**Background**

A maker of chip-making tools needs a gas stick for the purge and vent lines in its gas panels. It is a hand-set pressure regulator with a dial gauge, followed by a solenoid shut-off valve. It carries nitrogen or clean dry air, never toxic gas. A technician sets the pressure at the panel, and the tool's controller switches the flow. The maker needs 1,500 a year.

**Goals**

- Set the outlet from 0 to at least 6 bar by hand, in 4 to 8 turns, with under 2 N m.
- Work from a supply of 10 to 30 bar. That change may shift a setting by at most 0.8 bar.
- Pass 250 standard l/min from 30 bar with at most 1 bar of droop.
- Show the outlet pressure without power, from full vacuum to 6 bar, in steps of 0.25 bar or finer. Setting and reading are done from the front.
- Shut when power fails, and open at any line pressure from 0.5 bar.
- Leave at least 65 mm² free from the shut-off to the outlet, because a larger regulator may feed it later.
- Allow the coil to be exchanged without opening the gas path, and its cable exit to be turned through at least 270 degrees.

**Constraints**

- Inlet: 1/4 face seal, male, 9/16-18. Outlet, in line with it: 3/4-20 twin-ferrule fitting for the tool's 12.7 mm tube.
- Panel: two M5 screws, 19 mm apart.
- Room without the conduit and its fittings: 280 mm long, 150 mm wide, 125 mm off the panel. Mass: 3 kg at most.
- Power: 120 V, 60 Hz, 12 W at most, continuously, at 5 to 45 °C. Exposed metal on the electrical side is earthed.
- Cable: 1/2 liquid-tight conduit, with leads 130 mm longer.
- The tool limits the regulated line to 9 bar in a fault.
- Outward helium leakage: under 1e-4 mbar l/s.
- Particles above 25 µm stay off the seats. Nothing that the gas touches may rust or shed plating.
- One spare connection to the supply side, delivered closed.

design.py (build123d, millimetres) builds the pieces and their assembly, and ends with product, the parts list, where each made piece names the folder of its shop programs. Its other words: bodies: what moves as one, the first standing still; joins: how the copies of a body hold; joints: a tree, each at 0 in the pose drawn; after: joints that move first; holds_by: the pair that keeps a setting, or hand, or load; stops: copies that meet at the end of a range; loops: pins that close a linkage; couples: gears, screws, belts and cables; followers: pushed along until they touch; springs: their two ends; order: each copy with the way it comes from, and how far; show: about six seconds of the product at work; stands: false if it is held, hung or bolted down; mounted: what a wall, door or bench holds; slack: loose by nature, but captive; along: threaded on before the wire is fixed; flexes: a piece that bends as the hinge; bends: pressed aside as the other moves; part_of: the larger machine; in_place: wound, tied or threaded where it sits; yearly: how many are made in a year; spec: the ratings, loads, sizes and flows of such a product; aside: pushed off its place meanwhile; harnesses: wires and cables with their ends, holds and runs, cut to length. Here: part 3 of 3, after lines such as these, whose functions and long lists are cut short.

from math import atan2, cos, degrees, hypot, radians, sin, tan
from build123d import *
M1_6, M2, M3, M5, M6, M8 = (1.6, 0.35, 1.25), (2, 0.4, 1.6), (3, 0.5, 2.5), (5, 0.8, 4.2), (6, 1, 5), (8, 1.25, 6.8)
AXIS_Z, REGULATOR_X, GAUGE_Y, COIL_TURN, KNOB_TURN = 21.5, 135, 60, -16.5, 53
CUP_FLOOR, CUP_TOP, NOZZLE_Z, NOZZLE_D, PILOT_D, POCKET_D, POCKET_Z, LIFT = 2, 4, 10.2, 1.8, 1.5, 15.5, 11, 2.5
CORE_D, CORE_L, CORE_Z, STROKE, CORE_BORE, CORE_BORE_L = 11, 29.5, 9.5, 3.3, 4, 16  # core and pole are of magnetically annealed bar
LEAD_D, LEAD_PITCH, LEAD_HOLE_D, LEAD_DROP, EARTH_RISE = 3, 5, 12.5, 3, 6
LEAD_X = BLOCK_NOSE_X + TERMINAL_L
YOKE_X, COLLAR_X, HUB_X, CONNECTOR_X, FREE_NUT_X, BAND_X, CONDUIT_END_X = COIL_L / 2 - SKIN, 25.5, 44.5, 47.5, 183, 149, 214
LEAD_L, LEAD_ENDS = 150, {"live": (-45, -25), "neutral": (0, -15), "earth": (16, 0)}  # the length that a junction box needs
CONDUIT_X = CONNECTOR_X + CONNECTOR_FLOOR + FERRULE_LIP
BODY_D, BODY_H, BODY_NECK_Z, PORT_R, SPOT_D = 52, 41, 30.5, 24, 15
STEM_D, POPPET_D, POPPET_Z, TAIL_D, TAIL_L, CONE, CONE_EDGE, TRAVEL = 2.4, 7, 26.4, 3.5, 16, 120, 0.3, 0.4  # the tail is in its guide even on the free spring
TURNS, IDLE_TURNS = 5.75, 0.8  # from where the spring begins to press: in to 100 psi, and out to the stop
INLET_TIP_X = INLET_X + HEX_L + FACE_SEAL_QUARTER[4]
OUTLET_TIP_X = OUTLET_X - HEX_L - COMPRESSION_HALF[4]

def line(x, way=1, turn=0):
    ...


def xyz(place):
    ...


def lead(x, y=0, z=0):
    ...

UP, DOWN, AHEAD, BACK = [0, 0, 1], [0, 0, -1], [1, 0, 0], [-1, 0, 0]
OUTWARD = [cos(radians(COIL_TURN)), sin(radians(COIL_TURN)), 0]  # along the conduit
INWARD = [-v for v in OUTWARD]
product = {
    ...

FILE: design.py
    "harnesses": [{
        "name": "Coil leads", "after": "@terminals",  # soldered before the spool goes into the yoke; switch and fuse belong to the tool's circuit
        "ends": {
            **{name: {"on": copy, "by": "solder", "at": lead(LEAD_X, way * LEAD_PITCH / 2, -LEAD_DROP), "out": OUTWARD}
               for name, copy, way in (("start", "Terminal-1", -1), ("finish", "Terminal-2", 1))},
            "yoke": {"on": "Yoke-1", "by": "weld", "at": lead(YOKE_X, 0, EARTH_RISE), "out": OUTWARD},
            **{name: {"by": "open", "body": "coil", "at": lead(CONDUIT_END_X + LEAD_L, y, z), "out": INWARD} for name, (y, z) in LEAD_ENDS.items()}},
        "holds": {"hub": {"body": "coil", "at": lead(CONDUIT_X + 1), "along": OUTWARD}, "mouth": {"body": "coil", "at": lead(CONDUIT_END_X - 8), "along": OUTWARD}},
        "runs": [["start", 31, "hub"], ["finish", 31, "hub"], ["yoke", 33, "hub"], ["hub", 153.5, "mouth"], ["mouth", 168, "live"], ["mouth", 160, "neutral"], ["mouth", 160, "earth"]],
        "wires": [["L", "start.1", "live.1", "AWG18 XLPE red 600 V", 0.2], ["N", "finish.1", "neutral.1", "AWG18 XLPE red 600 V", 0.2], ["PE", "yoke.1", "earth.1", "AWG18 XLPE green-yellow 600 V"]]}],
    "show": [
        {"move": {"knob": 1260, "diaphragm": TRAVEL, "pressure": 2}, "seconds": 2.5}, {"move": {"diaphragm": 0}, "seconds": 0.3},
        {"move": {"core": STROKE}, "seconds": 0.3}, {"move": {"valve": LIFT, "diaphragm": TRAVEL, "pressure": 1.6}, "seconds": 0.8},
        {"move": {"knob": 0, "diaphragm": 0, "pressure": 0}, "seconds": 2}, {"move": {"core": 0, "valve": 0}, "seconds": 0.4}],
    "spec": {
        "mates": [["Inlet adapter-1", "face seal 1/4 male", xyz(line(INLET_TIP_X)), AHEAD], ["Outlet adapter-1", "compression fitting 3/4-20", xyz(line(OUTLET_TIP_X)), BACK]],
        "wetted": [f"{name}-1" for name in (
            "Inlet adapter", "Filter", "Regulator body", "Port plug", "Poppet guide", "Poppet spring", "Poppet", "Seat", "Seat bushing", "Regulator diaphragm",
            "Gauge socket", "Bourdon tube", "Tube end", "Nipple", "Reducer", "Valve body", "Body gasket", "Valve diaphragm", "Seat disc", "Disc holder", "Pilot stem",
            "Bleed tube", "Diaphragm cup", "Cup nut", "Diaphragm spring", "Valve bonnet", "Core tube", "Core", "Core tip", "Core spring", "Pole", "Shading ring", "Outlet adapter")],
        "meets": ["N2", "clean dry air"], "bar": 10, "range_c": [0, 52], "volts": 120, "watts": 10,
        "work": [{"drive": "knob", "by": "hand", "out": "button", "travel": TURNS * M8[1], "newtons": 710}],
        "loads": [{"in": "Valve body-1", "bar": 10}, {"in": "Regulator body-1", "bar": 34}, {"joint": "knob", "newton_metres": 2}],  # the 34 bar end at the regulator's seat
        "flows": [{"of": "nitrogen", "bar": 10, "in": xyz(line(INLET_TIP_X - 3)), "out": xyz(line(REGULATOR_X - PORT_R)),
                   "open": {"knob": 540, "diaphragm": TRAVEL}, "shut": {"knob": 0, "diaphragm": 0}},
                  {"of": "nitrogen", "bar": 7, "in": xyz(line(REGULATOR_X - PORT_R)), "out": xyz(line(OUTLET_TIP_X + 3)),
                   "open": {"core": STROKE, "valve": LIFT}, "shut": {"core": 0, "valve": 0}}]},
}
